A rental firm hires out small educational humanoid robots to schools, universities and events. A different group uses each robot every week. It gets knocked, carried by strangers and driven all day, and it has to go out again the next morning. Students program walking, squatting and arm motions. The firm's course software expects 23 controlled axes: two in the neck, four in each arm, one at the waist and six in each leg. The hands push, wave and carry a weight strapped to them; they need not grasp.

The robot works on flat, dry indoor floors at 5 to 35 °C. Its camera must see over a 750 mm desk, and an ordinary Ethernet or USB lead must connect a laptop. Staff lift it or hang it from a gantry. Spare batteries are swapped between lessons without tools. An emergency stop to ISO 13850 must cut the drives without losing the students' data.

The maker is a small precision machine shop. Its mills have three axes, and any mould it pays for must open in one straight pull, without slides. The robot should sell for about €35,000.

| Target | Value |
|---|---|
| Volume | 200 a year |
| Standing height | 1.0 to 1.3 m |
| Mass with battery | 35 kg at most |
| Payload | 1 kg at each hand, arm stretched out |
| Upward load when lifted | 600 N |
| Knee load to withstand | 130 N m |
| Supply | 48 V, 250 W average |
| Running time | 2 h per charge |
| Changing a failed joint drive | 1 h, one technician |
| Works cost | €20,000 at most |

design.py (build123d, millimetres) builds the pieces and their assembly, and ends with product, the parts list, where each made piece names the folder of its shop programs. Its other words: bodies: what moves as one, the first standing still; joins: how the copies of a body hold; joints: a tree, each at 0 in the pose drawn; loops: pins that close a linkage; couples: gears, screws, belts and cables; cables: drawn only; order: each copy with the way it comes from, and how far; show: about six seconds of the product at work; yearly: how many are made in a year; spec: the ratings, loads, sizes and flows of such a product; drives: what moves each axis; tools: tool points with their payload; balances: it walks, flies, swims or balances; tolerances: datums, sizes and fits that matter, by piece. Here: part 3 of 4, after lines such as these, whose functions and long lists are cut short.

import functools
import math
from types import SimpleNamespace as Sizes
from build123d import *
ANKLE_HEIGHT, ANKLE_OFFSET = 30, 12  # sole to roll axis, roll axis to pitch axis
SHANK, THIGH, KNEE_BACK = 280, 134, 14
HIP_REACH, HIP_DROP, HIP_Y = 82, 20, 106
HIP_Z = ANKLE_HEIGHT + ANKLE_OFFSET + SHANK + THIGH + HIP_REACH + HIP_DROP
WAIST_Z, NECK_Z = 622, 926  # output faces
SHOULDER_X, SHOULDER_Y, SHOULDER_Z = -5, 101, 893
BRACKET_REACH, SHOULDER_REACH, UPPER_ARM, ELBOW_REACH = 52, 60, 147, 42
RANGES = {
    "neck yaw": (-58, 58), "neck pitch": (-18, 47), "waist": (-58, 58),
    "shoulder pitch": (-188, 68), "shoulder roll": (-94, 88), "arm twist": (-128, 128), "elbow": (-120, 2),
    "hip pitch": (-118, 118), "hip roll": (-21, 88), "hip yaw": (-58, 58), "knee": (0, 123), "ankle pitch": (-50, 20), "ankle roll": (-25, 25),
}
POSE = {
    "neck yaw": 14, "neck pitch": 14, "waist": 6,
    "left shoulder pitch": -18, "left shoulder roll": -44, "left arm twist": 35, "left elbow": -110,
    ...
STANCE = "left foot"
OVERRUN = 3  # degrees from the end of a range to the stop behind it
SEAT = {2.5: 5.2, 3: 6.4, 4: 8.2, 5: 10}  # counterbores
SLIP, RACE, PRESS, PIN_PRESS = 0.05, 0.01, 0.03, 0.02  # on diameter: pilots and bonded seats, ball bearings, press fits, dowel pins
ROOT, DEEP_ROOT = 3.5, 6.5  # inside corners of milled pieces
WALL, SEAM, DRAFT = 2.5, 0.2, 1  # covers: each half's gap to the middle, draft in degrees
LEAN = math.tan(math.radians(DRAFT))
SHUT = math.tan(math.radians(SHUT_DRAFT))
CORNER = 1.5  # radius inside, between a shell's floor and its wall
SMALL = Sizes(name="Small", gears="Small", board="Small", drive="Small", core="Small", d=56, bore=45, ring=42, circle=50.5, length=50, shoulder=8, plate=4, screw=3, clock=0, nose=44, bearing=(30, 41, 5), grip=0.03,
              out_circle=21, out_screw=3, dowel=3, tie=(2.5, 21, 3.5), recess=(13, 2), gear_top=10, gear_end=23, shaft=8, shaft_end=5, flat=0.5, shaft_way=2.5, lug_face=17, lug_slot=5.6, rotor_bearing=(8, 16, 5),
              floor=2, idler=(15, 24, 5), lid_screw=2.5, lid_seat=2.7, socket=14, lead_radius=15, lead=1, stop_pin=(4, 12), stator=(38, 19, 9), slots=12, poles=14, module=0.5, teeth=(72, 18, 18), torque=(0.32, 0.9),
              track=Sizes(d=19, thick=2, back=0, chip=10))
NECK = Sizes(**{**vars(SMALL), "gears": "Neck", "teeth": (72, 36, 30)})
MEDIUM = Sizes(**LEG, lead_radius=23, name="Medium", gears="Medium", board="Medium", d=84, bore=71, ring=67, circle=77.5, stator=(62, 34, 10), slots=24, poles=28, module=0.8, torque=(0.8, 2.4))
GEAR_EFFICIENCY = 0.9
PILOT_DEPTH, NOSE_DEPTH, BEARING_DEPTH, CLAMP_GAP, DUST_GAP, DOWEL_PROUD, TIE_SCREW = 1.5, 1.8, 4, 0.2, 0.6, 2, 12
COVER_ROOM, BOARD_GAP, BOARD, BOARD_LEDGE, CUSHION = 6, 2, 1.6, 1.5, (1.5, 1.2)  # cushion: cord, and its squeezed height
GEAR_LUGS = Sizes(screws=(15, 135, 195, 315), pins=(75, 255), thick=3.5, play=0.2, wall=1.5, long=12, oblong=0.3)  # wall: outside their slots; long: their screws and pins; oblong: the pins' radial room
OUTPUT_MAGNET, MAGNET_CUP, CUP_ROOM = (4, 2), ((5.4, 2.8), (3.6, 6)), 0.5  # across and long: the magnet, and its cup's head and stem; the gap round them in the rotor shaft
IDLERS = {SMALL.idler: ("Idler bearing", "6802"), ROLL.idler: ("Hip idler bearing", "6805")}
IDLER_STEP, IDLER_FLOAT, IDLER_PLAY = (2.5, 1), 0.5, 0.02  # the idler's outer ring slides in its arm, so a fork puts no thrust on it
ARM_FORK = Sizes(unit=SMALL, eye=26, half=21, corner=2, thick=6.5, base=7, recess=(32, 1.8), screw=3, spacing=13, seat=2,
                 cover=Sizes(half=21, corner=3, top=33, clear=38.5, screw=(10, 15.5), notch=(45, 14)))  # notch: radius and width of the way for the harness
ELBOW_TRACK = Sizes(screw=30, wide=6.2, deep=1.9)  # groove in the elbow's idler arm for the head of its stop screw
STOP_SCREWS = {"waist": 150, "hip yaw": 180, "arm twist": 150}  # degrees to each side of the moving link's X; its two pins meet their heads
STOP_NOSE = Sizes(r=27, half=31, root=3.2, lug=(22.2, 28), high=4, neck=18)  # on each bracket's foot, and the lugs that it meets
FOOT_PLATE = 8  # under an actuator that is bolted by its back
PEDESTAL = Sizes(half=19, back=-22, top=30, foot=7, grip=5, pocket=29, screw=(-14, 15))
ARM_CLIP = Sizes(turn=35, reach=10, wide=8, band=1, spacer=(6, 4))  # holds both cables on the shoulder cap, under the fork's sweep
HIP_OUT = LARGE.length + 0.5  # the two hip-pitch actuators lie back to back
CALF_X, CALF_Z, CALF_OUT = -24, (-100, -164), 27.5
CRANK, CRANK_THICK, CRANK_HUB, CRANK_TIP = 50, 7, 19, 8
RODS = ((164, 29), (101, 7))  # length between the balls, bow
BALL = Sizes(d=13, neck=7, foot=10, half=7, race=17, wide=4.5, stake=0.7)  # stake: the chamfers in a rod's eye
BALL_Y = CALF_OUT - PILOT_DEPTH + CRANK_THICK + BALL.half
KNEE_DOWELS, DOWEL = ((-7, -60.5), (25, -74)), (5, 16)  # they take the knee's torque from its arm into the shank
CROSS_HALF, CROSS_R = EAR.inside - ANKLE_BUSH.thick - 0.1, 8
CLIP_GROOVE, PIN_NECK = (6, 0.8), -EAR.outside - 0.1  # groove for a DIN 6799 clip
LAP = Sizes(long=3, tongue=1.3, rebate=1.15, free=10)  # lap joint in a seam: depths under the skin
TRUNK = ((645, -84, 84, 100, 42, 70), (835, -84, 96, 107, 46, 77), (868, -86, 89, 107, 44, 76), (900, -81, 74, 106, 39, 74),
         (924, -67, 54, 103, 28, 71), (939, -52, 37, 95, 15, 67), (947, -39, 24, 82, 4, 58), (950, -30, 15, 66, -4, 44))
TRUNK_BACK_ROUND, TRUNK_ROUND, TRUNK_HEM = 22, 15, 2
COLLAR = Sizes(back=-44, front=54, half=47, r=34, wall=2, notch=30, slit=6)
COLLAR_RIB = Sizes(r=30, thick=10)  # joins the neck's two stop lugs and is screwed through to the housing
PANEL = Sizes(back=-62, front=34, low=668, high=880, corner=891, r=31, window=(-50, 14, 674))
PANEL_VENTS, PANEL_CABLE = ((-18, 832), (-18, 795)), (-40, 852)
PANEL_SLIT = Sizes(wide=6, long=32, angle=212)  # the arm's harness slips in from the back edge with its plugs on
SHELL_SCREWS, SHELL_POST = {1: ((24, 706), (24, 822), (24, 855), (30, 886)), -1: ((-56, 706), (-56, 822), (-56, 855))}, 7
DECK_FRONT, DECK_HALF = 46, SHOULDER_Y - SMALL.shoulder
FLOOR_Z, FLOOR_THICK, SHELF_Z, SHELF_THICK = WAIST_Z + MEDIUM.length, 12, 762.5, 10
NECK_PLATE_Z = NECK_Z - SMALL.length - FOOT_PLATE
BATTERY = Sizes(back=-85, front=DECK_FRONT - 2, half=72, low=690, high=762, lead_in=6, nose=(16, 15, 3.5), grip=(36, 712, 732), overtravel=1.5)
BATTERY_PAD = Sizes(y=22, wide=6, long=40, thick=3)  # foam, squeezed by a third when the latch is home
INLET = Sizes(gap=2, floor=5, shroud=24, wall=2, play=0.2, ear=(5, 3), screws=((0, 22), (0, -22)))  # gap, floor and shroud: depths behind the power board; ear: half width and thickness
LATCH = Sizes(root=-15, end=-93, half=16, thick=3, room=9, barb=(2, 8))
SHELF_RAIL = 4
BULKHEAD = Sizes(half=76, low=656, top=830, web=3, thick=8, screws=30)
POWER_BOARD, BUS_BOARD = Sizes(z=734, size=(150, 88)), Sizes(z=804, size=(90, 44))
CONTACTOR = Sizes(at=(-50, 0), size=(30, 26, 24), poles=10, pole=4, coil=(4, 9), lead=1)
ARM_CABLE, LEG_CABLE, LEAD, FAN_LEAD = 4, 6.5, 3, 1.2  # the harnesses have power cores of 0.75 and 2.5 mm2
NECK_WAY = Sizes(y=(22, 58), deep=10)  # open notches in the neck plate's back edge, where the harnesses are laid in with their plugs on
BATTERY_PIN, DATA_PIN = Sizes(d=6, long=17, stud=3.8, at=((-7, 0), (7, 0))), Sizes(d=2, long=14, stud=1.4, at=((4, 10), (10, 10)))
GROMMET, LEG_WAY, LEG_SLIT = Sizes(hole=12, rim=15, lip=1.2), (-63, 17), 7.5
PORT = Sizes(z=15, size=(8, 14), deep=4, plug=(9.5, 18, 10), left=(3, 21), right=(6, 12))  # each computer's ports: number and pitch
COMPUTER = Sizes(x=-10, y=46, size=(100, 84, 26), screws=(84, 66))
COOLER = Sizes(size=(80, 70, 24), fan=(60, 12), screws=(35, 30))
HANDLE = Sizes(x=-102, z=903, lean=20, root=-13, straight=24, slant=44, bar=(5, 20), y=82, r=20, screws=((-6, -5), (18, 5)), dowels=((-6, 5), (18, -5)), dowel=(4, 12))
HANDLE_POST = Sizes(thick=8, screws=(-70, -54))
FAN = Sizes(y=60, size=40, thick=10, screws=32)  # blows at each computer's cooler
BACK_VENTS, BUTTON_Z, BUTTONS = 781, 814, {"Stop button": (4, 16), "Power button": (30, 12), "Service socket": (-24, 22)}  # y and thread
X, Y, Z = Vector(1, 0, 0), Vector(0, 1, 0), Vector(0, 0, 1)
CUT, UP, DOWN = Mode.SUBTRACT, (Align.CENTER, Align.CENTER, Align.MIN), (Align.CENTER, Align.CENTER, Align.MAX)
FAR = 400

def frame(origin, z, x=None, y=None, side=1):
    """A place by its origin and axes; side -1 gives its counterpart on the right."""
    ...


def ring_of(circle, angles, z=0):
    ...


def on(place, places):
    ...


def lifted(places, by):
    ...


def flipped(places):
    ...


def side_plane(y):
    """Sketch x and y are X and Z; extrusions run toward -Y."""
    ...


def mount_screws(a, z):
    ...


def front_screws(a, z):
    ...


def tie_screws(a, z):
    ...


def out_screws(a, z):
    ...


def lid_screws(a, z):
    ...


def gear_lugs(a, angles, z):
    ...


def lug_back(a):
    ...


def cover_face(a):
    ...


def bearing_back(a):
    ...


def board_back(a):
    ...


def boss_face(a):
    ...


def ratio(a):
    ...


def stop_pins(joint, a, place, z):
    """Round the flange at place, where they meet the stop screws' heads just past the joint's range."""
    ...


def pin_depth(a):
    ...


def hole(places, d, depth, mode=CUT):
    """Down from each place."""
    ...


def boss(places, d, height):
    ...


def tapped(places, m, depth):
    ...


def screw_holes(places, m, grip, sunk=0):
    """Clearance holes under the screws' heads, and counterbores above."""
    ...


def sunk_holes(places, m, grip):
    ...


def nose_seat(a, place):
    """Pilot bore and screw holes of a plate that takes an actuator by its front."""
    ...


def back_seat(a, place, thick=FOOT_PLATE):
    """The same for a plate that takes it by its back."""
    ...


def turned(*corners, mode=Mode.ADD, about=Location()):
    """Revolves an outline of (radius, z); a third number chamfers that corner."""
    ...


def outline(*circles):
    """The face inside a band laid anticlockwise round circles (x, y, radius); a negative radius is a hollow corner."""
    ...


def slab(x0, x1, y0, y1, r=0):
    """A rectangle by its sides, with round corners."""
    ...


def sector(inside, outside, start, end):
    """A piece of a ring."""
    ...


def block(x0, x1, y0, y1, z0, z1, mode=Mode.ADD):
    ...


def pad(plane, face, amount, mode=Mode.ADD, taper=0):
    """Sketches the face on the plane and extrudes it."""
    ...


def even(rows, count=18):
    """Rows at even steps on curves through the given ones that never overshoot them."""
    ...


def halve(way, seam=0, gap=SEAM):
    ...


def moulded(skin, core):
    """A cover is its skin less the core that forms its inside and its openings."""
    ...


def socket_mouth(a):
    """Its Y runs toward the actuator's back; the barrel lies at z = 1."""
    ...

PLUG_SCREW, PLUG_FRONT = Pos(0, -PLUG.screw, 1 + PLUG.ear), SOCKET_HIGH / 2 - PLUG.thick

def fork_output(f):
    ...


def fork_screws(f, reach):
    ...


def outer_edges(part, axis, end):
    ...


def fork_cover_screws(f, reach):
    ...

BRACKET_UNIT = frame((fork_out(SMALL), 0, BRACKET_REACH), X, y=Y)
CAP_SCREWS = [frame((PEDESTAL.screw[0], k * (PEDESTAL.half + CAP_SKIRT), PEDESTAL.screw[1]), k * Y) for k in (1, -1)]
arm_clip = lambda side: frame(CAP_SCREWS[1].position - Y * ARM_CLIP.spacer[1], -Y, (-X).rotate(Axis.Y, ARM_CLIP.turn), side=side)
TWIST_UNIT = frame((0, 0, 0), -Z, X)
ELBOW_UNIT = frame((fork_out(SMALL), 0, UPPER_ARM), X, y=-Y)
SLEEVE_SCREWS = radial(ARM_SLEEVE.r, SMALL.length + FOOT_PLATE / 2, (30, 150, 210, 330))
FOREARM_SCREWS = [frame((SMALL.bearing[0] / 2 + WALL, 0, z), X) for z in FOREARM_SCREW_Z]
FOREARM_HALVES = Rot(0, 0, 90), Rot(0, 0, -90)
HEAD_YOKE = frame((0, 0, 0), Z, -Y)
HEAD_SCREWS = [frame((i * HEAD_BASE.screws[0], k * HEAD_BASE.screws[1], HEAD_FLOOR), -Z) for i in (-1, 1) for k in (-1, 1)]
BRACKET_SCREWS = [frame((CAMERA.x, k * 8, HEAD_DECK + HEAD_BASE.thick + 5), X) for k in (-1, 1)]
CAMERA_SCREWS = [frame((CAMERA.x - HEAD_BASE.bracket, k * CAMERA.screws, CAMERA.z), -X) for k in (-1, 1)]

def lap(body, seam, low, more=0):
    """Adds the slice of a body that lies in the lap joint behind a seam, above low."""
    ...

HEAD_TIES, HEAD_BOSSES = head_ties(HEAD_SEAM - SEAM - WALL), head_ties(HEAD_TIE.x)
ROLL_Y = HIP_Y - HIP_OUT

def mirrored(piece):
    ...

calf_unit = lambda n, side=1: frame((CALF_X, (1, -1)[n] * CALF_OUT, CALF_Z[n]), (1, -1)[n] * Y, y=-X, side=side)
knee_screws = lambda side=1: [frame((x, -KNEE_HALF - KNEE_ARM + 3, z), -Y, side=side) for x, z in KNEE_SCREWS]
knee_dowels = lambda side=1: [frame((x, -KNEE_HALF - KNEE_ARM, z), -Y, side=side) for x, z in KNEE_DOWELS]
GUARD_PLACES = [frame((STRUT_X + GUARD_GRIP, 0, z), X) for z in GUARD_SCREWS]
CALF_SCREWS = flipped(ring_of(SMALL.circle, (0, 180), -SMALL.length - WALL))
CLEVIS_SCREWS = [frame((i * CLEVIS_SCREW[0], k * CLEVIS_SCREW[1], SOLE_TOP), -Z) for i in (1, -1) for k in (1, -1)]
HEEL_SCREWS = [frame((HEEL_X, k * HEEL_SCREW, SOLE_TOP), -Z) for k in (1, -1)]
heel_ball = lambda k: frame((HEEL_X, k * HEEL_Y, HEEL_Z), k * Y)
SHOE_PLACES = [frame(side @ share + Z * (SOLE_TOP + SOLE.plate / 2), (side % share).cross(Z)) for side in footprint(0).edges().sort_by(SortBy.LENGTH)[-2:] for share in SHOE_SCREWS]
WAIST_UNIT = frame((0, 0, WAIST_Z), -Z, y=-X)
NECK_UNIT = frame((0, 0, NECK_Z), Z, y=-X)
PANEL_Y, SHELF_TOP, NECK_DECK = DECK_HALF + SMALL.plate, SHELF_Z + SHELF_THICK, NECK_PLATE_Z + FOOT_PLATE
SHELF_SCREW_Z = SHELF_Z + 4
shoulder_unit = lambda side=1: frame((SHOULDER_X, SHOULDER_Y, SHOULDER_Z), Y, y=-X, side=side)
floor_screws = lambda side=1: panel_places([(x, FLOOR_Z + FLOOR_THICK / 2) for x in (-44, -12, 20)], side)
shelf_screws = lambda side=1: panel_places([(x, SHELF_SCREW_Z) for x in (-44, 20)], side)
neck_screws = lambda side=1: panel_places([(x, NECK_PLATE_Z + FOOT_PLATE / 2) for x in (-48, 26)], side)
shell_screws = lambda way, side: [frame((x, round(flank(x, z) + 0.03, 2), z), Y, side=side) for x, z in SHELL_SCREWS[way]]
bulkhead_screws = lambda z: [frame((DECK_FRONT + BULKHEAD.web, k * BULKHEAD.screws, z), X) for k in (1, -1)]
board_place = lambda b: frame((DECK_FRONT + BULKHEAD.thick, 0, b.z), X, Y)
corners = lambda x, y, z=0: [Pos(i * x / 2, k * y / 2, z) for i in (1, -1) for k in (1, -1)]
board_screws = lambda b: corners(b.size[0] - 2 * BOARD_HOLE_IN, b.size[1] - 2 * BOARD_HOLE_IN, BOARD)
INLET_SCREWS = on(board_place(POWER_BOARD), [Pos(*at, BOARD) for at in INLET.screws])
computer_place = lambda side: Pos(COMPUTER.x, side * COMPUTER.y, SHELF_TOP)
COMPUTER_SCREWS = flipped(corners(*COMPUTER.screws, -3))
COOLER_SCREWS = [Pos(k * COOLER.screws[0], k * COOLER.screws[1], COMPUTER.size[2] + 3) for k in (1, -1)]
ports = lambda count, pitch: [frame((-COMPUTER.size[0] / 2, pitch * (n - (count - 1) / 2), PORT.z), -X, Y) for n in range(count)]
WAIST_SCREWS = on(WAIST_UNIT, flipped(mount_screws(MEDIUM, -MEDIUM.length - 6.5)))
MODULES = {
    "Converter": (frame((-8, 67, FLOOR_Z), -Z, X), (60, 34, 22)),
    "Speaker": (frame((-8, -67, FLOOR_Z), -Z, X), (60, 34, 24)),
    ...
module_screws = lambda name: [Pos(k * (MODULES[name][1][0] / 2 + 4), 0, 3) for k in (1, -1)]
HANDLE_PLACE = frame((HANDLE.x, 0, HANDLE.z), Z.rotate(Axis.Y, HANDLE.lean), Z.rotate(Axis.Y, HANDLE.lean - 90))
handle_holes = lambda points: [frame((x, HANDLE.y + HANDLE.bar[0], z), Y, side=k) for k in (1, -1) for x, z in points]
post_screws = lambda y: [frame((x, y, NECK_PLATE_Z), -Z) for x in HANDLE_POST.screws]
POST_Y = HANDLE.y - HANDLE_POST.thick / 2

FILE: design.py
button_place = lambda name: frame((TRUNK[0][1], BUTTONS[name][0], BUTTON_Z), -X)
fan_place = lambda side: frame((TRUNK[0][1] + WALL, side * FAN.y, BUTTON_Z), X, Y)
FAN_SCREWS = flipped(corners(FAN.screws, FAN.screws, -WALL))
COLLAR_SCREW = on(NECK_UNIT, ring_of(SMALL.circle, (0,), COLLAR.wall - SMALL.shoulder))
RIB_SCREWS = on(NECK_UNIT, ring_of(SMALL.circle, (120, 240), COLLAR_RIB.thick - SMALL.shoulder))


def flank(x, z):
    """Half the trunk's width."""
    rows = [TRUNK[0], *even(TRUNK[1:], 14)]
    low, high = next(pair for pair in zip(rows, rows[1:]) if pair[1][0] > z)
    return low[3] + (high[3] - low[3]) * (z - low[0]) / (high[0] - low[0]) - LEAN * abs(x - SHOULDER_X)


def deck_outline():
    half, front = DECK_HALF, DECK_FRONT
    return outline((PANEL.back, -half, 0), (PANEL.front, -half, 0), (front, 12 - half, 0), (front, half - 12, 0), (PANEL.front, half, 0), (PANEL.back, half, 0))


def edge_threads(screws):
    tapped(lifted(screws(1) + screws(-1), -SMALL.plate), 4, 9.5)


def module_threads(names, depth):
    for name in names:
        hole(on(MODULES[name][0], lifted(module_screws(name), -3)), 3, depth)


def make_trunk_floor():
    top = FLOOR_Z + FLOOR_THICK
    with BuildPart() as part:
        pad(Plane.XY.offset(FLOOR_Z), deck_outline(), FLOOR_THICK)
        block(-FAR, FAR, -BATTERY.half - 0.3, BATTERY.half + 0.3, BATTERY.low, top, CUT)
        for k in (1, -1):
            pad(Plane.XY.offset(FLOOR_Z + 5), slab(PANEL.back + 6, DECK_FRONT - 8, *sorted((k * 48, k * 78)), 8), FLOOR_THICK, CUT)
        hole([Pos(0, 0, top)], 62, FLOOR_THICK - 6)
        back_seat(MEDIUM, WAIST_UNIT, FLOOR_THICK)
        hole(lifted(WAIST_SCREWS, FLOOR_THICK), SEAT[4], FLOOR_THICK)
        edge_threads(floor_screws)
        tapped(lifted(bulkhead_screws(FLOOR_Z + 5), -BULKHEAD.web), 3, 6.5)
        module_threads(("Converter", "Speaker"), 5)
    return part.part


def make_trunk_shelf():
    with BuildPart() as part:
        pad(Plane.XY.offset(SHELF_Z), deck_outline(), SHELF_THICK)
        with BuildSketch(Plane.XY.offset(SHELF_Z)):
            add(slab(PANEL.back + SHELF_RAIL, DECK_FRONT - 9, 9 - DECK_HALF, DECK_HALF - 9, 6.5))
        extrude(amount=SHELF_THICK - 3, mode=CUT)
        for k in (1, -1):
            screw_holes(on(computer_place(k), COMPUTER_SCREWS), 3, 3)
            pad(Plane.XY.offset(SHELF_Z), slab(COMPUTER.x - 32, COMPUTER.x + 32, k * COMPUTER.y - 24, k * COMPUTER.y + 24, 8), SHELF_THICK, CUT)
        hole(lifted(shelf_screws(1) + shelf_screws(-1), -SMALL.plate), 4, 9)
        tapped(lifted(bulkhead_screws(SHELF_SCREW_Z), -BULKHEAD.web), 3, 6)
    return part.part


def make_neck_plate():
    half, back, front = DECK_HALF, HANDLE_POST.screws[0] - 6, MODULES["Microphone array"][0].position.X + 10
    with BuildPart() as part:
        with BuildSketch(Plane.XY.offset(NECK_PLATE_Z)):
            add(outline((PANEL.back + 4, -half, 0), (PANEL.front, -half, 0), (front - 6, -40, 6), (front - 6, 40, 6), (PANEL.front, half, 0), (PANEL.back + 4, half, 0), (back + 6, POST_Y, 6), (back + 6, -POST_Y, 6)))
            for k in (1, -1):
                add(slab(SHOULDER_X - 24, SHOULDER_X + 24, *sorted((k * 42, k * FAR)), 6.5), mode=CUT)
                add(slab(-FAR, back + NECK_WAY.deep, *sorted(k * y for y in NECK_WAY.y), DEEP_ROOT), mode=CUT)
        extrude(amount=FOOT_PLATE)
        back_seat(SMALL, NECK_UNIT)
        edge_threads(neck_screws)
        screw_holes(post_screws(POST_Y) + post_screws(-POST_Y), 4, FOOT_PLATE)
        module_threads(("Inertial sensor", "Microphone array"), FOOT_PLATE)
    return part.part


def make_left_side_plate():
    p, (low, high), past = PANEL, RANGES["shoulder pitch"], OVERRUN + STOP_NOSE.half
    with BuildPart() as part:
        pad(side_plane(PANEL_Y), outline((p.back + 4, p.low + 4, 4), (p.front - 4, p.low + 4, 4), (p.front - 4, p.corner - 4, 4), (SHOULDER_X, SHOULDER_Z, p.r), (p.back + 4, p.high - 4, 4)), SMALL.plate)
        nose_seat(SMALL, shoulder_unit())
        pad(side_plane(PANEL_Y), Pos(SHOULDER_X, SHOULDER_Z) * sector(*STOP_NOSE.lug, past - low - 180, 180 - high - past), PANEL_Y - SHOULDER_Y - STOP_NOSE.high)
        sunk_holes(floor_screws() + shelf_screws() + neck_screws(), 4, SMALL.plate)
        for post in lifted(shell_screws(1, 1) + shell_screws(-1, 1), -0.25 - WALL):
            hole([post], SHELL_POST, post.position.Y - DECK_HALF, Mode.ADD)
            hole([post], 3, post.position.Y - DECK_HALF)
        with BuildSketch(side_plane(PANEL_Y)):
            with Locations(*PANEL_VENTS):
                SlotOverall(48, 6)
            with Locations(PANEL_CABLE):
                Circle(GROMMET.hole / 2)
                Rectangle(PANEL_SLIT.long, PANEL_SLIT.wide, PANEL_SLIT.angle, (Align.MIN, Align.CENTER))
        extrude(amount=SMALL.plate, mode=CUT)
    return part.part


def make_right_side_plate(): return mirrored(make_left_side_plate())


def battery_nose(gap=0):
    half, high, _ = BATTERY.nose
    return slab(-half - gap, half + gap, POWER_BOARD.z - high - gap, POWER_BOARD.z + high + gap, DEEP_ROOT + gap)


def make_bulkhead():
    """It carries the battery's inlet, so that the contacts' push and pull do not bend the power board."""
    b, web = BULKHEAD, Plane.YZ.offset(DECK_FRONT)
    with BuildPart() as part:
        pad(web, outline((42 - 6, b.low + 6, 6), (b.half - 6, FLOOR_Z + 12, 6), (b.half - 6, SHELF_TOP + 4, 6), (46 - 6, b.top - 6, 6),
                         (6 - 46, b.top - 6, 6), (6 - b.half, SHELF_TOP + 4, 6), (6 - b.half, FLOOR_Z + 12, 6), (6 - 42, b.low + 6, 6)), b.web)
        for board in (POWER_BOARD, BUS_BOARD):
            places = on(board_place(board), lifted(board_screws(board), -BOARD))
            hole(places, 7, b.thick, Mode.ADD)
            hole(places, 3, b.thick)
        places = lifted(INLET_SCREWS, -BOARD - INLET.ear[1])
        hole(places, 7, b.thick - INLET.ear[1], Mode.ADD)
        hole(places, 3, b.thick)
        pad(web, battery_nose(INLET.wall + 2 * INLET.play), b.web, CUT)
        for k in (1, -1):
            pad(web, slab(*sorted((k * 26, k * 62)), POWER_BOARD.z - 32, POWER_BOARD.z + 22, 8), b.web, CUT)
        pad(web, slab(-30, 30, BUS_BOARD.z - 24, BUS_BOARD.z + 16, 8), b.web, CUT)
        screw_holes(bulkhead_screws(FLOOR_Z + 5) + bulkhead_screws(SHELF_SCREW_Z), 3, b.web)
        module_threads(["Brake resistor"], b.web)
    return part.part


pin_places = lambda pin: on(board_place(POWER_BOARD), [Pos(*at) for at in pin.at])
# The contactor's pins on the power board, as place and size: the two poles, then the coil.
CONTACTOR_PINS = [((CONTACTOR.at[0] + k * CONTACTOR.poles, CONTACTOR.at[1]), CONTACTOR.pole) for k in (1, -1)]
CONTACTOR_PINS += [((CONTACTOR.at[0] - CONTACTOR.coil[0], CONTACTOR.at[1] + k * CONTACTOR.coil[1]), CONTACTOR.lead) for k in (1, -1)]


def trunk_board(b, pins=()):
    with BuildPart() as part:
        pad(Plane.XY, slab(-b.size[0] / 2, b.size[0] / 2, -b.size[1] / 2, b.size[1] / 2, 3), BOARD)
        hole(board_screws(b), 3.2, BOARD)
        for at, d in pins:
            hole([Pos(*at, BOARD)], d + 0.2, BOARD)
    return part.part


def make_power_board(): return trunk_board(POWER_BOARD, CONTACTOR_PINS + [(at, pin.stud) for pin in (BATTERY_PIN, DATA_PIN) for at in pin.at] + [(at, 3) for at in INLET.screws])
def make_bus_board(): return trunk_board(BUS_BOARD)


def make_contactor():
    (x, y), (long, wide, high) = CONTACTOR.at, CONTACTOR.size
    with BuildPart() as part:
        pad(Plane.XY.offset(BOARD), slab(x - long / 2, x + long / 2, y - wide / 2, y + wide / 2, 1.5), high)
        for at, d in CONTACTOR_PINS:
            hole([Pos(*at, BOARD)], d, BOARD + 1, Mode.ADD)
    return part.part


def bullet(pin):
    """Behind the power board."""
    r = pin.d / 2
    with BuildPart() as part:
        turned((0, BOARD + 1), (pin.stud / 2, BOARD + 1), (pin.stud / 2, 0), (r + 1, 0), (r + 1, -INLET.gap), (r, -INLET.gap), (r, -pin.long, r / 3), (0, -pin.long))
    return part.part


def make_battery_pin(): return bullet(BATTERY_PIN)
def make_battery_data_pin(): return bullet(DATA_PIN)


def make_battery_inlet():
    """The pins are moulded in it. Its shroud takes the battery's nose 7 before they touch."""
    i, board, (half, thick) = INLET, Plane(board_place(POWER_BOARD)), INLET.ear
    back = Plane.YZ.offset(board.origin.X)
    with BuildPart() as part:
        pad(back.offset(-i.gap), battery_nose(i.play + i.wall), i.gap - i.shroud)
        pad(back.offset(-i.floor), battery_nose(i.play), -i.shroud, CUT)
        for _, y in i.screws:
            root = math.copysign(BATTERY.nose[1] - 2, y)
            pad(board, outline((0, y, half), (-math.copysign(half, y), root, 0), (math.copysign(half, y), root, 0)), -thick)
        screw_holes(lifted(INLET_SCREWS, -BOARD), 3, thick)
        for pin in (BATTERY_PIN, DATA_PIN):
            hole(pin_places(pin), pin.d, i.floor)
    return part.part


def make_battery_pad():
    """On the bulkhead's back; it holds the battery against its latch."""
    p = BATTERY_PAD
    with BuildPart() as part:
        Box(p.wide, p.long, p.thick, align=UP)
    return part.part


def grommet(wall, bore):
    g = GROMMET
    with BuildPart() as part:
        turned((bore / 2, g.lip), (g.rim / 2, g.lip, 0.6), (g.rim / 2, 0), (g.hole / 2, 0), (g.hole / 2, -wall), (g.hole / 2 + 0.7, -wall), (g.hole / 2 - 0.5, -wall - g.lip), (bore / 2, -wall - g.lip))
    return part.part


def make_arm_grommet(): return grommet(SMALL.plate, ARM_CABLE)
def make_leg_grommet(): return grommet(WALL, LEG_CABLE)

def make_battery():
    """It is pushed past home into the pads, and its latch hooks behind the shelf's rear rail. A thumb presses the tab down while the fingers pull in the grip."""
    b, t, back, (half, low, high) = BATTERY, LATCH, Plane.YZ.offset(BATTERY.back), BATTERY.grip
    hook, well = PANEL.back + SHELF_RAIL, Plane.YZ.offset(DECK_FRONT + BULKHEAD.thick - INLET.shroud - b.overtravel - 0.5)
    with BuildPart() as part:
        block(b.back, b.front, -b.half, b.half, b.low, b.high)
        chamfer(outer_edges(part, Axis.X, -1), b.lead_in)
        pad(back, slab(-b.half, b.half, b.low, b.high, 3), FAR, Mode.INTERSECT)
        pad(well, battery_nose(INLET.play + INLET.wall + 0.5), FAR, CUT)  # room for the inlet's shroud
        pad(well, battery_nose(), b.front + b.nose[2] - well.origin.X)
        chamfer(outer_edges(part, Axis.X, -1), 1.5)
        pad(back, slab(-half, half, low, high, 6), 18, CUT)
        pad(back.offset(3), slab(-half, half, low, high + 14, 6), 15, CUT)
        block(b.back, t.root, -t.half - 1, t.half + 1, b.high - t.room, b.high, CUT)
        block(t.end, t.root, -t.half, t.half, b.high - t.thick, b.high)
        pad(side_plane(t.half), outline((hook, b.high, 0), (hook + t.barb[1], b.high, 0), (hook + 1, b.high + t.barb[0], 0), (hook, b.high + t.barb[0], 0)), 2 * t.half)
        for pin in (BATTERY_PIN, DATA_PIN):
            hole(pin_places(pin), pin.d, pin.long + b.overtravel + 0.5)
    return part.part


def computer(count, pitch):
    (long, wide, high), (x, y) = COMPUTER.size, PORT.size
    with BuildPart() as part:
        pad(Plane.XY.offset(4), slab(-long / 2, long / 2, -wide / 2, wide / 2, 4), high - 4)
        boss(lifted(flipped(COMPUTER_SCREWS), 3), 7, 4)
        hole(lifted(COMPUTER_SCREWS, -3), 3, 8)
        hole(lifted(COOLER_SCREWS, -3), 3, 8)
        with Locations(*ports(count, pitch)):
            Box(x, y, PORT.deep, align=DOWN, mode=CUT)
    return part.part


def make_motion_computer(): return computer(*PORT.left)
def make_graphics_computer(): return computer(*PORT.right)


def make_angled_plug():
    """Its lead runs up or down along the computer's back."""
    (x, y), (wide, long, high) = PORT.size, PORT.plug
    with BuildPart() as part:
        pad(Plane.XY, slab(-wide / 2, wide / 2, -long / 2, long / 2, 2), high)
        Box(x + PRESS, y + PRESS, PORT.deep - 0.2, align=DOWN)
    return part.part


def fan(size, thick, z=0):
    pad(Plane.XY.offset(z), slab(-size / 2, size / 2, -size / 2, size / 2, size / 12), thick)
    hole([Pos(0, 0, z + thick)], size - 3, thick)
    boss([Pos(0, 0, z)], 0.4 * size, thick - 1)
    with Locations((0, 0, z + 2)), PolarLocations(size / 3, 7):
        Box(0.3 * size, 1, thick - 4, align=UP, rotation=(25, 0, 0))


def make_cooler():
    (long, wide, high), z = COOLER.size, COMPUTER.size[2]
    with BuildPart() as part:
        block(-long / 2, long / 2, -wide / 2, wide / 2, z, z + 3)
        with Locations((0, 0, z)), GridLocations(5.8, 1, 11, 1):
            Box(1.2, wide, high, align=UP)
        fan(*COOLER.fan, z + high)
        screw_holes(COOLER_SCREWS, 3, 3)
    return part.part


def make_inlet_fan():
    with BuildPart() as part:
        fan(FAN.size, FAN.thick)
        hole(lifted(FAN_SCREWS, -WALL), 3, FAN.thick)
    return part.part


def module(name):
    long, wide, high = MODULES[name][1]
    with BuildPart() as part:
        pad(Plane.XY, slab(-long / 2, long / 2, -wide / 2, wide / 2, 3), high)
        pad(Plane.XY, slab(-long / 2 - 8, long / 2 + 8, -5, 5, 3), 3)
        screw_holes(module_screws(name), 3, 3)
    return part.part


def make_converter(): return module("Converter")
def make_brake_resistor(): return module("Brake resistor")
def make_speaker(): return module("Speaker")
def make_inertial_sensor(): return module("Inertial sensor")
def make_microphone_array(): return module("Microphone array")


def panel_unit(name, *head):
    """Through the back shell, with its face toward +Z."""
    r = BUTTONS[name][1] / 2
    with BuildPart() as part:
        turned((0, -24), (r - 1, -24), (r - 1, -10), (r, -10), (r, 0), (r + 2, 0), (r + 2, 2, 0.6), *head)
    return part.part


def make_stop_button(): return panel_unit("Stop button", (6, 2), (6, 9), (14, 9), (14, 16, 3), (0, 16))
def make_power_button(): return panel_unit("Power button", (4.5, 2), (4.5, 3), (0, 3))
def make_service_socket(): return panel_unit("Service socket", (8.5, 2), (8.5, -8), (0, -8))


def panel_nut(d):
    with BuildPart() as part:
        with BuildSketch():
            RegularPolygon((d + 3) / 2, 6, major_radius=False)
            Circle(d / 2, mode=CUT)
        extrude(amount=3)
    return part.part


def make_handle_post():
    p, (back, front) = HANDLE_POST, HANDLE_POST.screws
    places = lambda points: [frame((HANDLE_PLACE * Pos(x, 0, z)).position + Y * p.thick / 2, Y) for x, z in points]
    low, top, end = (place.position for place in places([*HANDLE.screws, HANDLE.dowels[1]]))
    with BuildPart() as part:
        pad(side_plane(p.thick / 2), outline((back - 6, NECK_DECK, 0), (front + 6, NECK_DECK, 0), (front, NECK_DECK + 14, 6), (back - 14, top.Z, 6), (top.X, top.Z, 6),
                                             (end.X, end.Z, 6), (low.X, low.Z, 6), (back - 12, NECK_DECK + 7, -6)), p.thick)
        tapped(lifted(post_screws(0), -FOOT_PLATE), 4, 9.5)
        hole(places(HANDLE.screws), 4, p.thick)
        hole(places(HANDLE.dowels), HANDLE.dowel[0] - PIN_PRESS, p.thick)
    return part.part


def handle_plan(more):
    h = HANDLE
    y = h.y + h.bar[0] / 2 - h.r
    right = [(-FAR, -y - h.r - more, 0), (h.straight, -y, h.r + more), (h.straight + h.slant, h.slant - y, h.r + more)]
    return outline(*right, *[(x, -y, r) for x, y, r in right[::-1]])


def make_handle():
    """Its legs run along +X from the posts."""
    thick, wide = HANDLE.bar
    with BuildPart() as part:
        with BuildSketch(Plane.XY.offset(-wide / 2)):
            add(handle_plan(thick / 2))
            add(handle_plan(-thick / 2), mode=CUT)
            add(slab(-2 * FAR, HANDLE.root, -FAR, FAR), mode=CUT)
        extrude(amount=wide)
        screw_holes(handle_holes(HANDLE.screws), 4, thick)
        hole(handle_holes(HANDLE.dowels), HANDLE.dowel[0] + PIN_PRESS, thick)
    return part.part


def collar_plan(more, way=0):
    """It narrows from the seam toward the chest (way 1), the back (way -1) or both."""
    c = COLLAR
    right = [(x, c.r - c.half + SHUT * (way or end) * (x - SHOULDER_X), c.r + more) for end, x in ((-1, c.back + c.r), (1, c.front - c.r))]
    return outline(*right, *[(x, -y, r) for x, y, r in right[::-1]])


def make_collar():
    c, floor = COLLAR, NECK_Z - SMALL.shoulder
    with BuildPart() as part:
        pad(Plane.XY.offset(floor), collar_plan(-0.8), FAR / 4)
        add(Pos(0, 0, -0.5) * trunk_body(0, 0), mode=Mode.INTERSECT)
        pad(Plane.XY.offset(floor + c.wall), collar_plan(-0.8 - c.wall), FAR, CUT)
        hole([NECK_UNIT], SMALL.nose + 0.4, SMALL.shoulder)
        n, start = STOP_NOSE, RANGES["neck yaw"][1] + OVERRUN + STOP_NOSE.half
        pad(Plane.XY.offset(floor), sector(n.lug[0], COLLAR_RIB.r, 90 + start, 450 - start), COLLAR_RIB.thick)
        for k in (1, -1):
            pad(Plane.XY.offset(floor + c.wall), sector(n.lug[0], COLLAR_RIB.r, *sorted((90 + k * start, 90 + k * (start + n.neck)))), SMALL.shoulder - c.wall + n.high)
        screw_holes(COLLAR_SCREW, 3, c.wall)
        screw_holes(RIB_SCREWS, 3, COLLAR_RIB.thick)
        pad(Plane.XY.offset(NECK_Z), slab(c.back + 4, c.back + 13, -9, 9, 4), -SMALL.shoulder, CUT)  # way for the head's cables
        block(c.back, c.back + 8, -c.slit / 2, c.slit / 2, floor, NECK_Z + BRACKET_REACH, CUT)  # they slip in from the back with their plugs on
        block(c.back, 0, -c.notch, c.notch, NECK_Z + 10, NECK_Z + BRACKET_REACH, CUT)  # way for the driver to the neck cap's screw
    return part.part


def trunk_body(wall, way):
    """Drafted from the seam toward the chest (way 1) or the back (way -1)."""
    def section(inset, z, back, front, half, side, flat):
        r, big = TRUNK_ROUND, TRUNK_BACK_ROUND
        right = [*((x, corner - half + way * LEAN * (x - SHOULDER_X), corner - inset) for x, corner in ((back + big, big), (side, r))), (front - r, -flat, r - inset)]
        drop, tilt = inset * max(0, z - TRUNK[2][0]) / (TRUNK[-1][0] - TRUNK[2][0]), way * DRAFT * max(-1, min(1, (z - TRUNK[1][0]) / 60))
        return Pos(SHOULDER_X, 0, z - drop) * Rot(0, tilt, 0) * Pos(-SHOULDER_X, 0, 0) * outline(*right, *[(x, -y, r) for x, y, r in right[::-1]]).outer_wire()

    z, *low = TRUNK[0]
    hem = [section(wall, z + wall, *low)] if wall else [section(TRUNK_HEM, z, *low), section(0, z + TRUNK_HEM, *low)]
    belly = Solid.make_loft([*hem, section(wall, *TRUNK[1])], ruled=True)
    chest = Solid.make_loft([section(wall, *row) for row in even(TRUNK[1:], 14)])
    return Solid(Shell(belly.faces().sort_by(Axis.Z)[:-1] + chest.faces().sort_by(Axis.Z)[1:]))  # they meet in the crease across the chest


def trunk_skin(way):
    b, back = BATTERY, Plane.YZ.offset(TRUNK[0][1] - 5)
    with BuildPart() as part:
        add(trunk_body(0, way))
        halve(way, SHOULDER_X)
        if way > 0:
            lap(trunk_body(LAP.tongue, way), SHOULDER_X, SHOULDER_Z)
            pad(Plane.YZ.offset(TRUNK[3][2] + 3), slab(-7, 7, 901, 904, 1.4), -12, CUT, DRAFT)  # microphone port
        else:
            pad(back, slab(-b.half - 0.7, b.half + 0.7, b.low - 0.7, b.high + 0.7, 3), 10, CUT, DRAFT)
            pad(back, slab(-LATCH.half - 2, LATCH.half + 2, b.low, b.high + LATCH.barb[0] + 1, 1), 10, CUT, DRAFT)  # the latch passes here
            for y in (POST_Y, -POST_Y):
                pad(back, slab(y - 5, y + 5, NECK_DECK + 5, HANDLE.z + 21, 1), 30, CUT, DRAFT)
            with BuildSketch(back):  # vents
                with Locations((0, BACK_VENTS)), GridLocations(10, 1, 13, 1):
                    SlotOverall(20, 4, rotation=90)
                with Locations((FAN.y, BUTTON_Z), (-FAN.y, BUTTON_Z)), GridLocations(6.5, 1, 5, 1):
                    SlotOverall(24, 4, rotation=90)
            extrude(amount=10, mode=CUT)
            for name, (_, d) in BUTTONS.items():
                hole(lifted([button_place(name)], 1), d + 0.3, 2 * WALL)
            screw_holes(lifted(on(fan_place(1), FAN_SCREWS) + on(fan_place(-1), FAN_SCREWS), 1), 3, 2 * WALL)
    return part.part


def trunk_core(way):
    (back, front, low), p = PANEL.window, PANEL
    rise = lambda x: low + 6 + way * SHUT * (x - SHOULDER_X)
    with BuildPart() as part:
        add(trunk_body(WALL, way))
        fillet(part.faces().sort_by(Axis.Z)[0].edges(), CORNER)
        pad(Plane.XY.offset(NECK_Z - SMALL.shoulder - 2), collar_plan(0, way), FAR / 4)
        pad(side_plane(FAR / 2), outline((back + 6, rise(back + 6), 6), (front - 6, rise(front - 6), 6), (front + 20, p.high - 34, -20), (SHOULDER_X, SHOULDER_Z, p.r - 1.5), (back + 20, p.high - 16, 20)), FAR)
        hole([Pos(0, 0, FLOOR_Z)], MEDIUM.d + 3, FAR / 4, Mode.ADD)
        if way > 0:
            pad(Plane.XY.offset(FLOOR_Z), outline((0, 0, MEDIUM.d / 2 + 1.5), (-20, MEDIUM.d / 2 + 2.5, 0), (-20, -MEDIUM.d / 2 - 2.5, 0)), -FAR / 4)
        else:
            lap(trunk_body(LAP.rebate, way), SHOULDER_X, SHOULDER_Z)
            mouth = LEG_SLIT / 2 - LEG_WAY[0] * SHUT
            for y in (LEG_WAY[1], -LEG_WAY[1]):  # the shell slides over the plugged leg harnesses
                pad(Plane.XY.offset(FLOOR_Z), outline((LEG_WAY[0], y, LEG_SLIT / 2), (0, y - mouth, 0), (0, y + mouth, 0)), -FAR / 4)
    return part.part


# Ways for the leg cables and the speaker's sound
FLOOR_WAYS = {GROMMET.hole: [frame((LEG_WAY[0], k * LEG_WAY[1], TRUNK[0][0]), -Z) for k in (1, -1)], 3.4: [frame((x, y, TRUNK[0][0]), -Z) for x in (-14, -22, -30) for y in (-59, -67, -75)]}


def trunk_shell(way):
    with BuildPart() as part:
        moulded(trunk_skin(way), trunk_core(way))
        screw_holes(lifted(shell_screws(way, 1) + shell_screws(way, -1), 1), 3, 2 * WALL)
        if way < 0:
            for d, places in FLOOR_WAYS.items():
                hole(places, d, 2 * WALL)
    return part.part


def make_chest_shell(): return trunk_shell(1)
def make_back_shell(): return trunk_shell(-1)


# ================================================================ putting it together
COPIES, BODIES, JOINS, JOINTS, COUPLES, LOOPS, DRIVES, ORDER, LINK, SOCKETS = {}, {"trunk": []}, [], [], [], [], [], [], {}, {}
SCREWS, PINS = {}, {}
SIDES = {"left": 1, "right": -1}
xyz = lambda v: [round(c, 4) for c in v]
up = lambda place: Axis(place).direction


def chain(joint, parent, child, place, axis):
    kind = joint.removeprefix("left ").removeprefix("right ")
    return joint, parent, child, place, axis, RANGES[kind]


AXES = [chain("neck yaw", "trunk", "neck", Pos(0, 0, NECK_Z), Z), chain("neck pitch", "neck", "head", Pos(0, 0, BRACKET_REACH), Y), chain("waist", "trunk", "pelvis", Pos(0, 0, HIP_Z), Z)]
for s, k in SIDES.items():
    AXES += [
        chain(f"{s} shoulder pitch", "trunk", f"{s} shoulder", frame((SHOULDER_X, SHOULDER_Y, SHOULDER_Z), Y, X, side=k), k * Z),
        chain(f"{s} shoulder roll", f"{s} shoulder", f"{s} shoulder fork", Pos(0, 0, BRACKET_REACH), k * X),
        chain(f"{s} arm twist", f"{s} shoulder fork", f"{s} upper arm", Pos(0, 0, SHOULDER_REACH) * Rot(0, 0, -90), k * Z),
        chain(f"{s} elbow", f"{s} upper arm", f"{s} forearm", Pos(0, 0, UPPER_ARM), X),
        chain(f"{s} hip pitch", "pelvis", f"{s} hip", Pos(0, k * HIP_OUT, 0), Y),
        chain(f"{s} hip roll", f"{s} hip", f"{s} hip fork", Pos(0, k * ROLL_Y, -HIP_DROP), k * X),
        chain(f"{s} hip yaw", f"{s} hip fork", f"{s} thigh", Pos(0, 0, -HIP_REACH), k * Z),
        chain(f"{s} knee", f"{s} thigh", f"{s} shank", Pos(-KNEE_BACK, 0, -THIGH), Y),
        chain(f"{s} ankle pitch", f"{s} shank", f"{s} ankle", Pos(0, 0, -SHANK), Y),
        chain(f"{s} ankle roll", f"{s} ankle", f"{s} foot", Pos(0, 0, -ANKLE_OFFSET), k * X),
    ]
LINK["trunk"] = Rot(0, 0, -90)
for joint, parent, child, place, axis, _ in AXES:
    LINK[child] = LINK[parent] * place * Location((0, 0, 0), axis, POSE[joint])
lean = up(LINK[STANCE])
level = Location((0, 0, 0), lean.cross(Z), lean.get_angle(Z))
level = Pos(0, 0, ANKLE_HEIGHT - (level * LINK[STANCE]).position.Z) * level
LINK = {body: level * place for body, place in LINK.items()}


def hinge(name, parent, child, place, **more):
    JOINTS.append({"name": name, "type": "hinge", "on": parent, "moves": child, "at": xyz(place.position), "axis": xyz(up(place)), **more})


for joint, parent, child, _, axis, (low, high) in AXES:
    hinge(joint, parent, child, LINK[child] * frame((0, 0, 0), axis), range=[low - POSE[joint], high - POSE[joint]])


def put(piece, body, place):
    """Places a copy and gives its name."""
    COPIES.setdefault(piece, []).append(place)
    BODIES.setdefault(body, []).append(name := f"{piece}-{len(COPIES[piece])}")
    return name


def fit(piece, body, place=Location()):
    return put(piece, body, LINK[body] * place)


def step(names, way=None, travel=0):
    names = [names] if isinstance(names, str) else list(names)
    return {"put": names, "from": xyz(way), "travel": travel} if travel else {"put": names}


def along(body, way):
    """A direction in a link."""
    return up(LINK[body] * frame((0, 0, 0), way))


def group(name, *steps):
    ORDER.append({"group": name, "steps": list(steps)})
    return "@" + name


def join(how, piece, *others):
    JOINS.extend([piece, other, how] for other in others)


def screws(kind, m, length, body, places, base=None, run=1):
    """The steps that drive screws, those of one direction together."""
    SCREWS[piece := f"{kind} screw M{m}x{length}"] = (kind, m, length)
    ways = {}
    for place in on(LINK[body] if base is None else base, places):
        ways.setdefault(tuple(round(c, 3) for c in up(place)), (up(place), []))[1].append(put(piece, body, place))
    return [step(names, way, length + run) for way, names in ways.values()]


def pins(size, holder, body, places):
    """The steps that press hardened pins into a piece."""
    PINS[piece := "Dowel pin {}x{}".format(*size)] = size
    names = [put(piece, body, place) for place in places]
    join("press", holder, *names)
    return [step(name, up(place), size[1] + 1) for name, place in zip(names, places)]


def stop_screws(joint, a, body, place):
    """In the front threads of the housing at place, whose X is the moving link's at zero."""
    return screws("Cap", a.screw, 2 * a.screw, body, ring_of(a.circle, sorted({k * STOP_SCREWS[joint] % 360 for k in (1, -1)}), -a.shoulder), place)


def link_stops(joint, a, link, body, seat):
    return pins(a.stop_pin, link, body, lifted(stop_pins(joint, a, seat, -PILOT_DEPTH), -pin_depth(a)))


def bearing(name, outer, inner, place):
    """outer, inner: the body of that ring, and the copy that it is pressed in or on, if any."""
    rings = put(f"{name} outer ring", outer[0], place), put(f"{name} inner ring", inner[0], place)
    for ring, (_, *holder) in zip(rings, (outer, inner)):
        join("press", ring, *holder)
    return rings


def actuator(joint, a, fixed, moving, case, out, idler, speed, drives=None):
    """Builds one aside. case, out: where its housing and its flange lie."""
    spin, back, rear = f"{joint} rotor", -up(case), case * Pos(0, 0, board_back(a))
    shell, output, shaft = put(f"{a.name} housing", fixed, case), put(f"{a.drive} flange", moving, out), put(f"{a.core} rotor shaft", spin, case)
    hub, lid = put(f"{a.name} stator hub", fixed, case), put(f"{a.name} idler cover" if idler else f"{a.name} cover", fixed, case)
    motor = put(f"{a.name} stator", fixed, case), put(f"{a.name} rotor", spin, case)
    ring, sun, planets = put(f"{a.gears} ring gear", fixed, case), put(f"{a.gears} sun gear", spin, case), put(f"{a.gears} planet carrier", moving, out)
    main = bearing(f"{a.drive} output bearing", (fixed, shell), (moving, output), case * Pos(0, 0, bearing_back(a)))
    pair = [bearing(f"{a.drive} rotor bearing", (fixed, hub), (spin, shaft), case * Pos(0, 0, boss_face(a) - n * a.rotor_bearing[2])) for n in (2, 1)]  # C3, set with retaining compound
    end = out * Pos(0, 0, cover_face(a))
    rod, tip, track = put(f"{a.core} encoder rod", moving, end * Pos(0, 0, OUTPUT_MAGNET[1])), put("Output magnet", moving, end), put(f"{a.core} rotor magnet", spin, case)
    cup, shim = put("Magnet cup", moving, end), put(f"{a.drive} bearing shim", fixed, case * Pos(0, 0, bearing_back(a)))
    board, socket, cushion = (put(f"{a.board} {name}", fixed, rear) for name in ("driver board", "socket", "board cushion"))
    keys = [put(f"{a.drive} gear pin", fixed, place) for place in on(case, gear_lugs(a, GEAR_LUGS.pins, lug_back(a)))]
    join("press", output, planets, rod)
    join("press", shaft, motor[1], sun)
    join("press", shell, *keys)
    join("glue", hub, motor[0])
    join("glue", cup, rod, tip)
    join("glue", shaft, track)
    join("solder", board, socket, motor[0])
    # Rotor and sun are pressed on in the open, with the shaft's end on the anvil; the sun is then turned into mesh.
    core = group(f"{joint} motor", step(hub), *[step(rings, -back, 20) for rings in pair], step(shaft, -back, 25), step(track, back, 15), step(motor, -back, 35), step(sun, -back, 10))
    spindle, magnet = group(f"{joint} output", step(output), step(rod, back, 8)), group(f"{joint} magnet", step(cup), step(tip, back, 5))
    unit = group(f"{joint} actuator", step(shell), step(keys, -back, 25), step(main, back, a.length), step(spindle, -back, a.length), step(shim, back, a.length), step((ring, planets), back, a.length),
                 *screws("Cap", a.lid_screw, GEAR_LUGS.long, fixed, flipped(gear_lugs(a, GEAR_LUGS.screws, lug_back(a))), case, run=30),
                 *screws("Cap", a.tie[0], TIE_SCREW, moving, tie_screws(a, -a.tie[2]), out, run=6),
                 step(core, back, a.length), step(magnet, back, 10), step(board, back, 8), step(socket, back, 8), step(cushion, back, 8), step(lid, back, 12),
                 *screws("Cap", a.lid_screw, 12, fixed, flipped(lid_screws(a, a.lid_seat - a.length)), case))
    axis = next(j for j in JOINTS if j["name"] == joint)
    JOINTS.append({"name": spin, "type": "hinge", "on": fixed, "moves": spin, "at": xyz(case.position), "axis": axis["axis"]})
    COUPLES.append({"follows": spin, "drive": joint, "ratio": ratio(a), "between": [sun, planets], "unit": True})
    rated, peak = (round(t * ratio(a) * GEAR_EFFICIENCY, 1) for t in a.torque)
    DRIVES.append({"joint": joint, "by": list(motor), "rated": rated, "peak": peak, "speed": speed, "brake": False, **(drives or {})})
    SOCKETS[joint] = Sizes(kind=a, body=fixed, mouth=case * socket_mouth(a), lid=lid)
    return unit


def plug(joint):
    s = SOCKETS[joint]
    return [step(put(f"{s.kind.drive} plug", s.body, s.mouth), up(s.mouth), 8), *screws("Button", 3, 6, s.body, [PLUG_SCREW], s.mouth)]


def cover_fork(piece, f, reach, body, place):
    return [step(put(piece, body, place), -up(place), reach), *screws("Button", 3, 8, body, fork_cover_screws(f, reach), place)]


def ring_screws(a, body, case):
    return screws("Button", a.screw, 2 * a.screw + 4, body, front_screws(a, a.plate - a.shoulder), case)


def by_front(a, unit, body, case):
    """The actuator slides into its ring from behind and is screwed from the front."""
    return [step(unit, -up(case), a.length + 15), *ring_screws(a, body, case)]


def by_back(a, body, case):
    """One screw at a time, since a frame's column stands between them."""
    return [s for place in flipped(mount_screws(a, -a.length - FOOT_PLATE)) for s in screws("Cap", a.screw, 25, body, [place], case)]


def on_flange(a, body, out, grip, length):
    return screws("Button", a.out_screw, length, body, out_screws(a, grip), out)


def idler(joint, piece, body, place, case):
    """The bearing is pressed on its spigot by its inner ring; then the fork's second arm slides over it."""
    s = SOCKETS[joint]
    rings = bearing(IDLERS[s.kind.idler][0], (body,), (s.body, s.lid), case * Pos(0, 0, -s.kind.length - IDLER_STEP[1] - s.kind.idler[2]))
    return [step(rings, -up(case), 10), step(put(piece, body, place), -up(case), 20)]


def close_fork(joint, f, reach, piece, body, place, case):
    """Screws a yoke to its flange and adds the idler arm."""
    grip = f.thick - PILOT_DEPTH - f.recess[1]
    return [*on_flange(f.unit, body, place * fork_output(f), grip, {3: 10, 5: 16}[f.screw]), *idler(joint, piece, body, place, case),
            *screws("Button", f.screw, {3: 10, 5: 16}[f.screw], body, fork_screws(f, reach), place)]


def bracket_joint(joint, a, fixed, moving, place, turn, cap, speed, cap_screws=CAP_SCREWS):
    """A shoulder or neck bracket with its actuator and cap; gives the steps, the yoke's place and the actuator's."""
    case, fork = place * BRACKET_UNIT * Rot(0, 0, turn), LINK[moving] * (LINK[fixed].inverse() * place)
    unit = actuator(joint, a, fixed, moving, case, fork * fork_output(ARM_FORK), True, speed)
    capped = group(f"{joint} drive", step(unit), step(put(cap, fixed, place), -up(case), 60))
    steps = [step(put("Shoulder bracket", fixed, place), up(place), 20), *on_flange(a, fixed, place, PEDESTAL.grip, 10),
             {"put": [capped], "path": [xyz(-up(case) * (a.shoulder + DOWEL_PROUD + 2)), xyz(up(place) * 80)]}, *ring_screws(a, fixed, case),
             *screws("Button", 3, 6, fixed, cap_screws, place, run=25), *plug(joint)]
    return steps, fork, case


def head_steps():
    steps, fork, case = bracket_joint("neck pitch", NECK, "neck", "head", LINK["neck"] * HEAD_YOKE, 180, "Neck cap", 720)
    face, visor, skull, ears = fit("Face shell", "head"), fit("Visor", "head"), fit("Head shell", "head"), {k: fit(f"{s.capitalize()} ear cap", "head") for s, k in SIDES.items()}
    join("glue", face, visor)
    join("glue", skull, *ears.values())
    forward, seat = along("head", X), fork * frame((0, 0, SHOULDER_REACH), -Z, X)
    eye = group("camera", step(fit("Depth camera", "head")), step(fit("Camera bracket", "head"), -forward, 10), *screws("Button", 3, 8, "head", CAMERA_SCREWS))
    head = group("head", step(put("Shoulder yoke", "head", fork)), step(fit("Head base", "head"), up(fork), 15), *on_flange(SMALL, "head", seat, ARM_FORK.base, 12),
                 step(eye, forward, 40), *screws("Button", 3, 8, "head", BRACKET_SCREWS, run=25),
                 step(group("back of head", step(skull), *[step(ear, along("head", k * Y), 25) for k, ear in ears.items()]), -forward, 90),
                 step(group("face", step(face), step(visor, forward, 40)), forward, 70), *screws("Button", 3, 8, "head", HEAD_SCREWS, run=25), *screws("Button", 3, 25, "head", HEAD_TIES, run=50))
    return [*steps, step(head, up(case), 120), *close_fork("neck pitch", ARM_FORK, SHOULDER_REACH, "Shoulder idler arm", "head", fork, case)]


def arm_steps(s, k):
    shoulder, yoke_body, upper, fore = (f"{s} {name}" for name in ("shoulder", "shoulder fork", "upper arm", "forearm"))
    turn = Rot(0, 0, 180 * (k > 0))  # each elbow's flange faces the body
    steps, fork, roll = bracket_joint(f"{s} shoulder roll", SMALL, shoulder, yoke_body, LINK[shoulder], 180 * (k > 0), "Shoulder cap", 1080, [CAP_SCREWS[k < 0]])
    clip = LINK[shoulder] * arm_clip(k)  # under the cap's upper screw
    steps += [*(step(put(piece, shoulder, clip), up(clip), 10) for piece in ("Clip spacer", "Arm cable clip")), *screws("Button", 3, 12, shoulder, [Pos(0, 0, 2 * ARM_CLIP.band)], clip)]
    twist, elbow = LINK[upper] * TWIST_UNIT, LINK[upper] * turn * ELBOW_UNIT * turn
    seat, wrist = fork * frame((0, 0, SHOULDER_REACH), -Z, X), LINK[fore] * turn
    twist_unit = actuator(f"{s} arm twist", SMALL, upper, yoke_body, twist, seat, True, 1080)
    elbow_unit = actuator(f"{s} elbow", SMALL, upper, fore, elbow, wrist * fork_output(ARM_FORK), True, 1080)
    link, core, fist, outward = put("Shoulder yoke", yoke_body, fork), fit("Forearm tube", fore), fit("Fist", fore), up(wrist)
    join("glue", core, fist)
    forearm = group(fore, step(put("Elbow yoke", fore, wrist)), step(core, outward, 10), *on_flange(SMALL, fore, wrist * frame((0, 0, ELBOW_REACH), -Z, X), ARM_FORK.base, 12),
                    *[step(fit("Forearm cover", fore, half), up(LINK[fore] * half * frame((0, 0, 0), X)), 30) for half in FOREARM_HALVES],
                    *screws("Button", 3, 6, fore, [place for half in FOREARM_HALVES for place in on(half, FOREARM_SCREWS)]), step(fist, outward, 55))
    arm = group(f"{s} arm", step(twist_unit), step(fit("Upper arm frame", upper, turn), -up(twist), 15), *by_back(SMALL, upper, twist), *by_front(SMALL, elbow_unit, upper, elbow),
                *plug(f"{s} arm twist"), *plug(f"{s} elbow"), *stop_screws("arm twist", SMALL, upper, LINK[upper] * Rot(0, 0, 90) * TWIST_UNIT),
                *screws("Cap", SMALL.screw, 16, upper, flipped(ring_of(SMALL.circle, [90 - k * ELBOW_TRACK.screw], -SMALL.length)), elbow),
                step(group(yoke_body, step(link), *link_stops("arm twist", SMALL, link, yoke_body, seat)), up(twist), 15), *on_flange(SMALL, yoke_body, seat, ARM_FORK.base, 12), *cover_fork("Shoulder fork cover", ARM_FORK, SHOULDER_REACH, yoke_body, fork),
                step(forearm, up(elbow), 70), *close_fork(f"{s} elbow", ARM_FORK, ELBOW_REACH, "Elbow idler arm", fore, wrist, elbow))
    covers = [step(fit(f"Upper arm {name} cover", upper), along(upper, way * X), 40) for name, way in SIDES.items()]
    return [*steps, step(arm, up(roll), 70), *close_fork(f"{s} shoulder roll", ARM_FORK, SHOULDER_REACH, "Shoulder idler arm", yoke_body, fork, roll),
            *covers, *screws("Button", 3, 10, upper, SLEEVE_SCREWS)]


def ankle_bushes(place, cross, body):
    """One in each end of the cross, along the Z of place."""
    ends = [place * turn * Pos(0, 0, CROSS_HALF) for turn in (Location(), Rot(180, 0, 0))]
    bushes = [put("Ankle bush", body, end) for end in ends]
    join("press", cross, *bushes)
    return [step(bush, up(end), 10) for bush, end in zip(bushes, ends)]


def ankle_pin(place, body):
    """Through a fork's ears and the cross; a clip holds it."""
    clip = place * Pos(0, 0, PIN_NECK - 0.75)
    return [step(put("Ankle pin", body, place), up(place), 45), step(put("Pin clip", body, clip), -up(clip * frame((0, 0, 0), X)), 14)]


def ankle_drive(s, k, n):
    """An actuator in the calf with its cover, crank and rod: the upper one (n = 0) drives the outer rod. Gives the steps before and after the foot is on."""
    shank, foot, name = f"{s} shank", f"{s} foot", f"{s} {('upper', 'lower')[n]}"
    crank, rod, side = f"{name} crank", f"{name} rod", k * (1, -1)[n]
    case, heel = LINK[shank] * calf_unit(n, k), LINK[foot] * heel_ball(side)
    to = (LINK[shank].inverse() * heel).position - Vector(CALF_X, side * BALL_Y, CALF_Z[n])
    flat = math.hypot(to.X, to.Z)
    angle = math.atan2(to.Z, to.X) + math.acos((to.length ** 2 + CRANK ** 2 - RODS[n][0] ** 2) / (2 * CRANK * flat))
    LINK[crank] = out = LINK[shank] * frame((CALF_X, side * CALF_OUT, CALF_Z[n]), side * Y, (math.cos(angle), 0, math.sin(angle)))
    tip = out * Pos(CRANK, 0, BALL_Y - CALF_OUT)
    run = (heel.position - tip.position).normalized()
    LINK[rod] = frame(tip.position, along(shank, -Y) - run * run.dot(along(shank, -Y)), run)
    hinge(crank, shank, crank, LINK[shank] * frame((CALF_X, side * CALF_OUT, CALF_Z[n]), Y))
    JOINTS.append({"name": rod, "type": "ball", "on": crank, "moves": rod, "at": xyz(tip.position), "axis": xyz(run)})
    LOOPS.append({"between": [rod, foot], "type": "ball", "at": xyz(heel.position), "axis": xyz(up(heel))})
    axes = (f"{s} ankle pitch", f"{s} ankle roll")
    unit = actuator(crank, SMALL, shank, crank, case, out, False, (1080, 710)[n], {"joint": axes[n], "with": axes[1 - n]})
    before = [*by_front(SMALL, unit, shank, case), step(put("Calf cover", shank, case), -up(case), 20), *screws("Countersunk", 3, 20, shank, CALF_SCREWS, case), *plug(crank),
              step(put("Crank", crank, out), up(out), 15), *on_flange(SMALL, crank, out, CRANK_THICK - PILOT_DEPTH - 2, 10)]
    bar, eyes = fit(("Long rod", "Short rod")[n], rod), []
    for x, body, place in ((0, crank, tip), (RODS[n][0], foot, heel)):
        eyes.append((fit("Rod end race", rod, Pos(x, 0, 0)), put("Rod end ball", body, place)))
        join("press", bar, eyes[-1][0])
        join("stake", eyes[-1][0], bar)
    after = [step(group(rod, step(bar), *[step(eye, up(LINK[rod]), 15) for eye in eyes]), up(out), 25),
             *screws("Button", 5, 20, crank, [Pos(0, 0, BALL.half)], tip), *screws("Button", 5, 20, foot, [Pos(0, 0, BALL.half)], heel)]
    return before, after

def shank_group(s, k):
    shank, ankle, foot, hand = f"{s} shank", f"{s} ankle", f"{s} foot", s.capitalize()
    bone, cross, clevis, plate, sole = fit(f"{hand} shank frame", shank), fit("Ankle cross", ankle), fit("Ankle clevis", foot), fit("Foot plate", foot), fit("Sole", foot)
    (upper, outer_rod), (lower, inner_rod), down = ankle_drive(s, k, 0), ankle_drive(s, k, 1), along(foot, -Z)
    join("glue", plate, sole)
    pitch, roll = LINK[ankle] * frame((0, 0, 0), k * Y, Z), LINK[foot] * frame((0, 0, 0), X, Z)
    shoe = group(foot, step(plate), step(sole, down, 10), step(fit("Shoe", foot), -down, 55), *screws("Button", 3, 8, foot, SHOE_PLACES),
                 step(fit("Heel post", foot), -down, 55), *screws("Countersunk", 5, 16, foot, HEEL_SCREWS, run=6))
    bushed = group(f"{s} cross", step(cross), *ankle_bushes(pitch, cross, ankle), *ankle_bushes(roll, cross, ankle))
    pivot = group(ankle, step(clevis), step(bushed, -down, 40), *ankle_pin(roll, foot))
    return group(shank, step(bone), *upper, *lower, step(pivot, along(shank, -Z), 30), *ankle_pin(pitch, shank),
                 step(shoe, down, 90), *screws("Countersunk", 4, 12, foot, CLEVIS_SCREWS, run=6), *outer_rod, *inner_rod,
                 step(fit("Shin guard", shank), along(shank, X), 30), *screws("Button", 3, 8, shank, GUARD_PLACES),
                 *pins(DOWEL, bone, shank, on(LINK[shank], lifted(knee_dowels(k), -DOWEL[1]))), step(fit(f"{hand} knee arm", shank), along(shank, -k * Y), 15), *screws("Button", 5, 16, shank, knee_screws(k)))
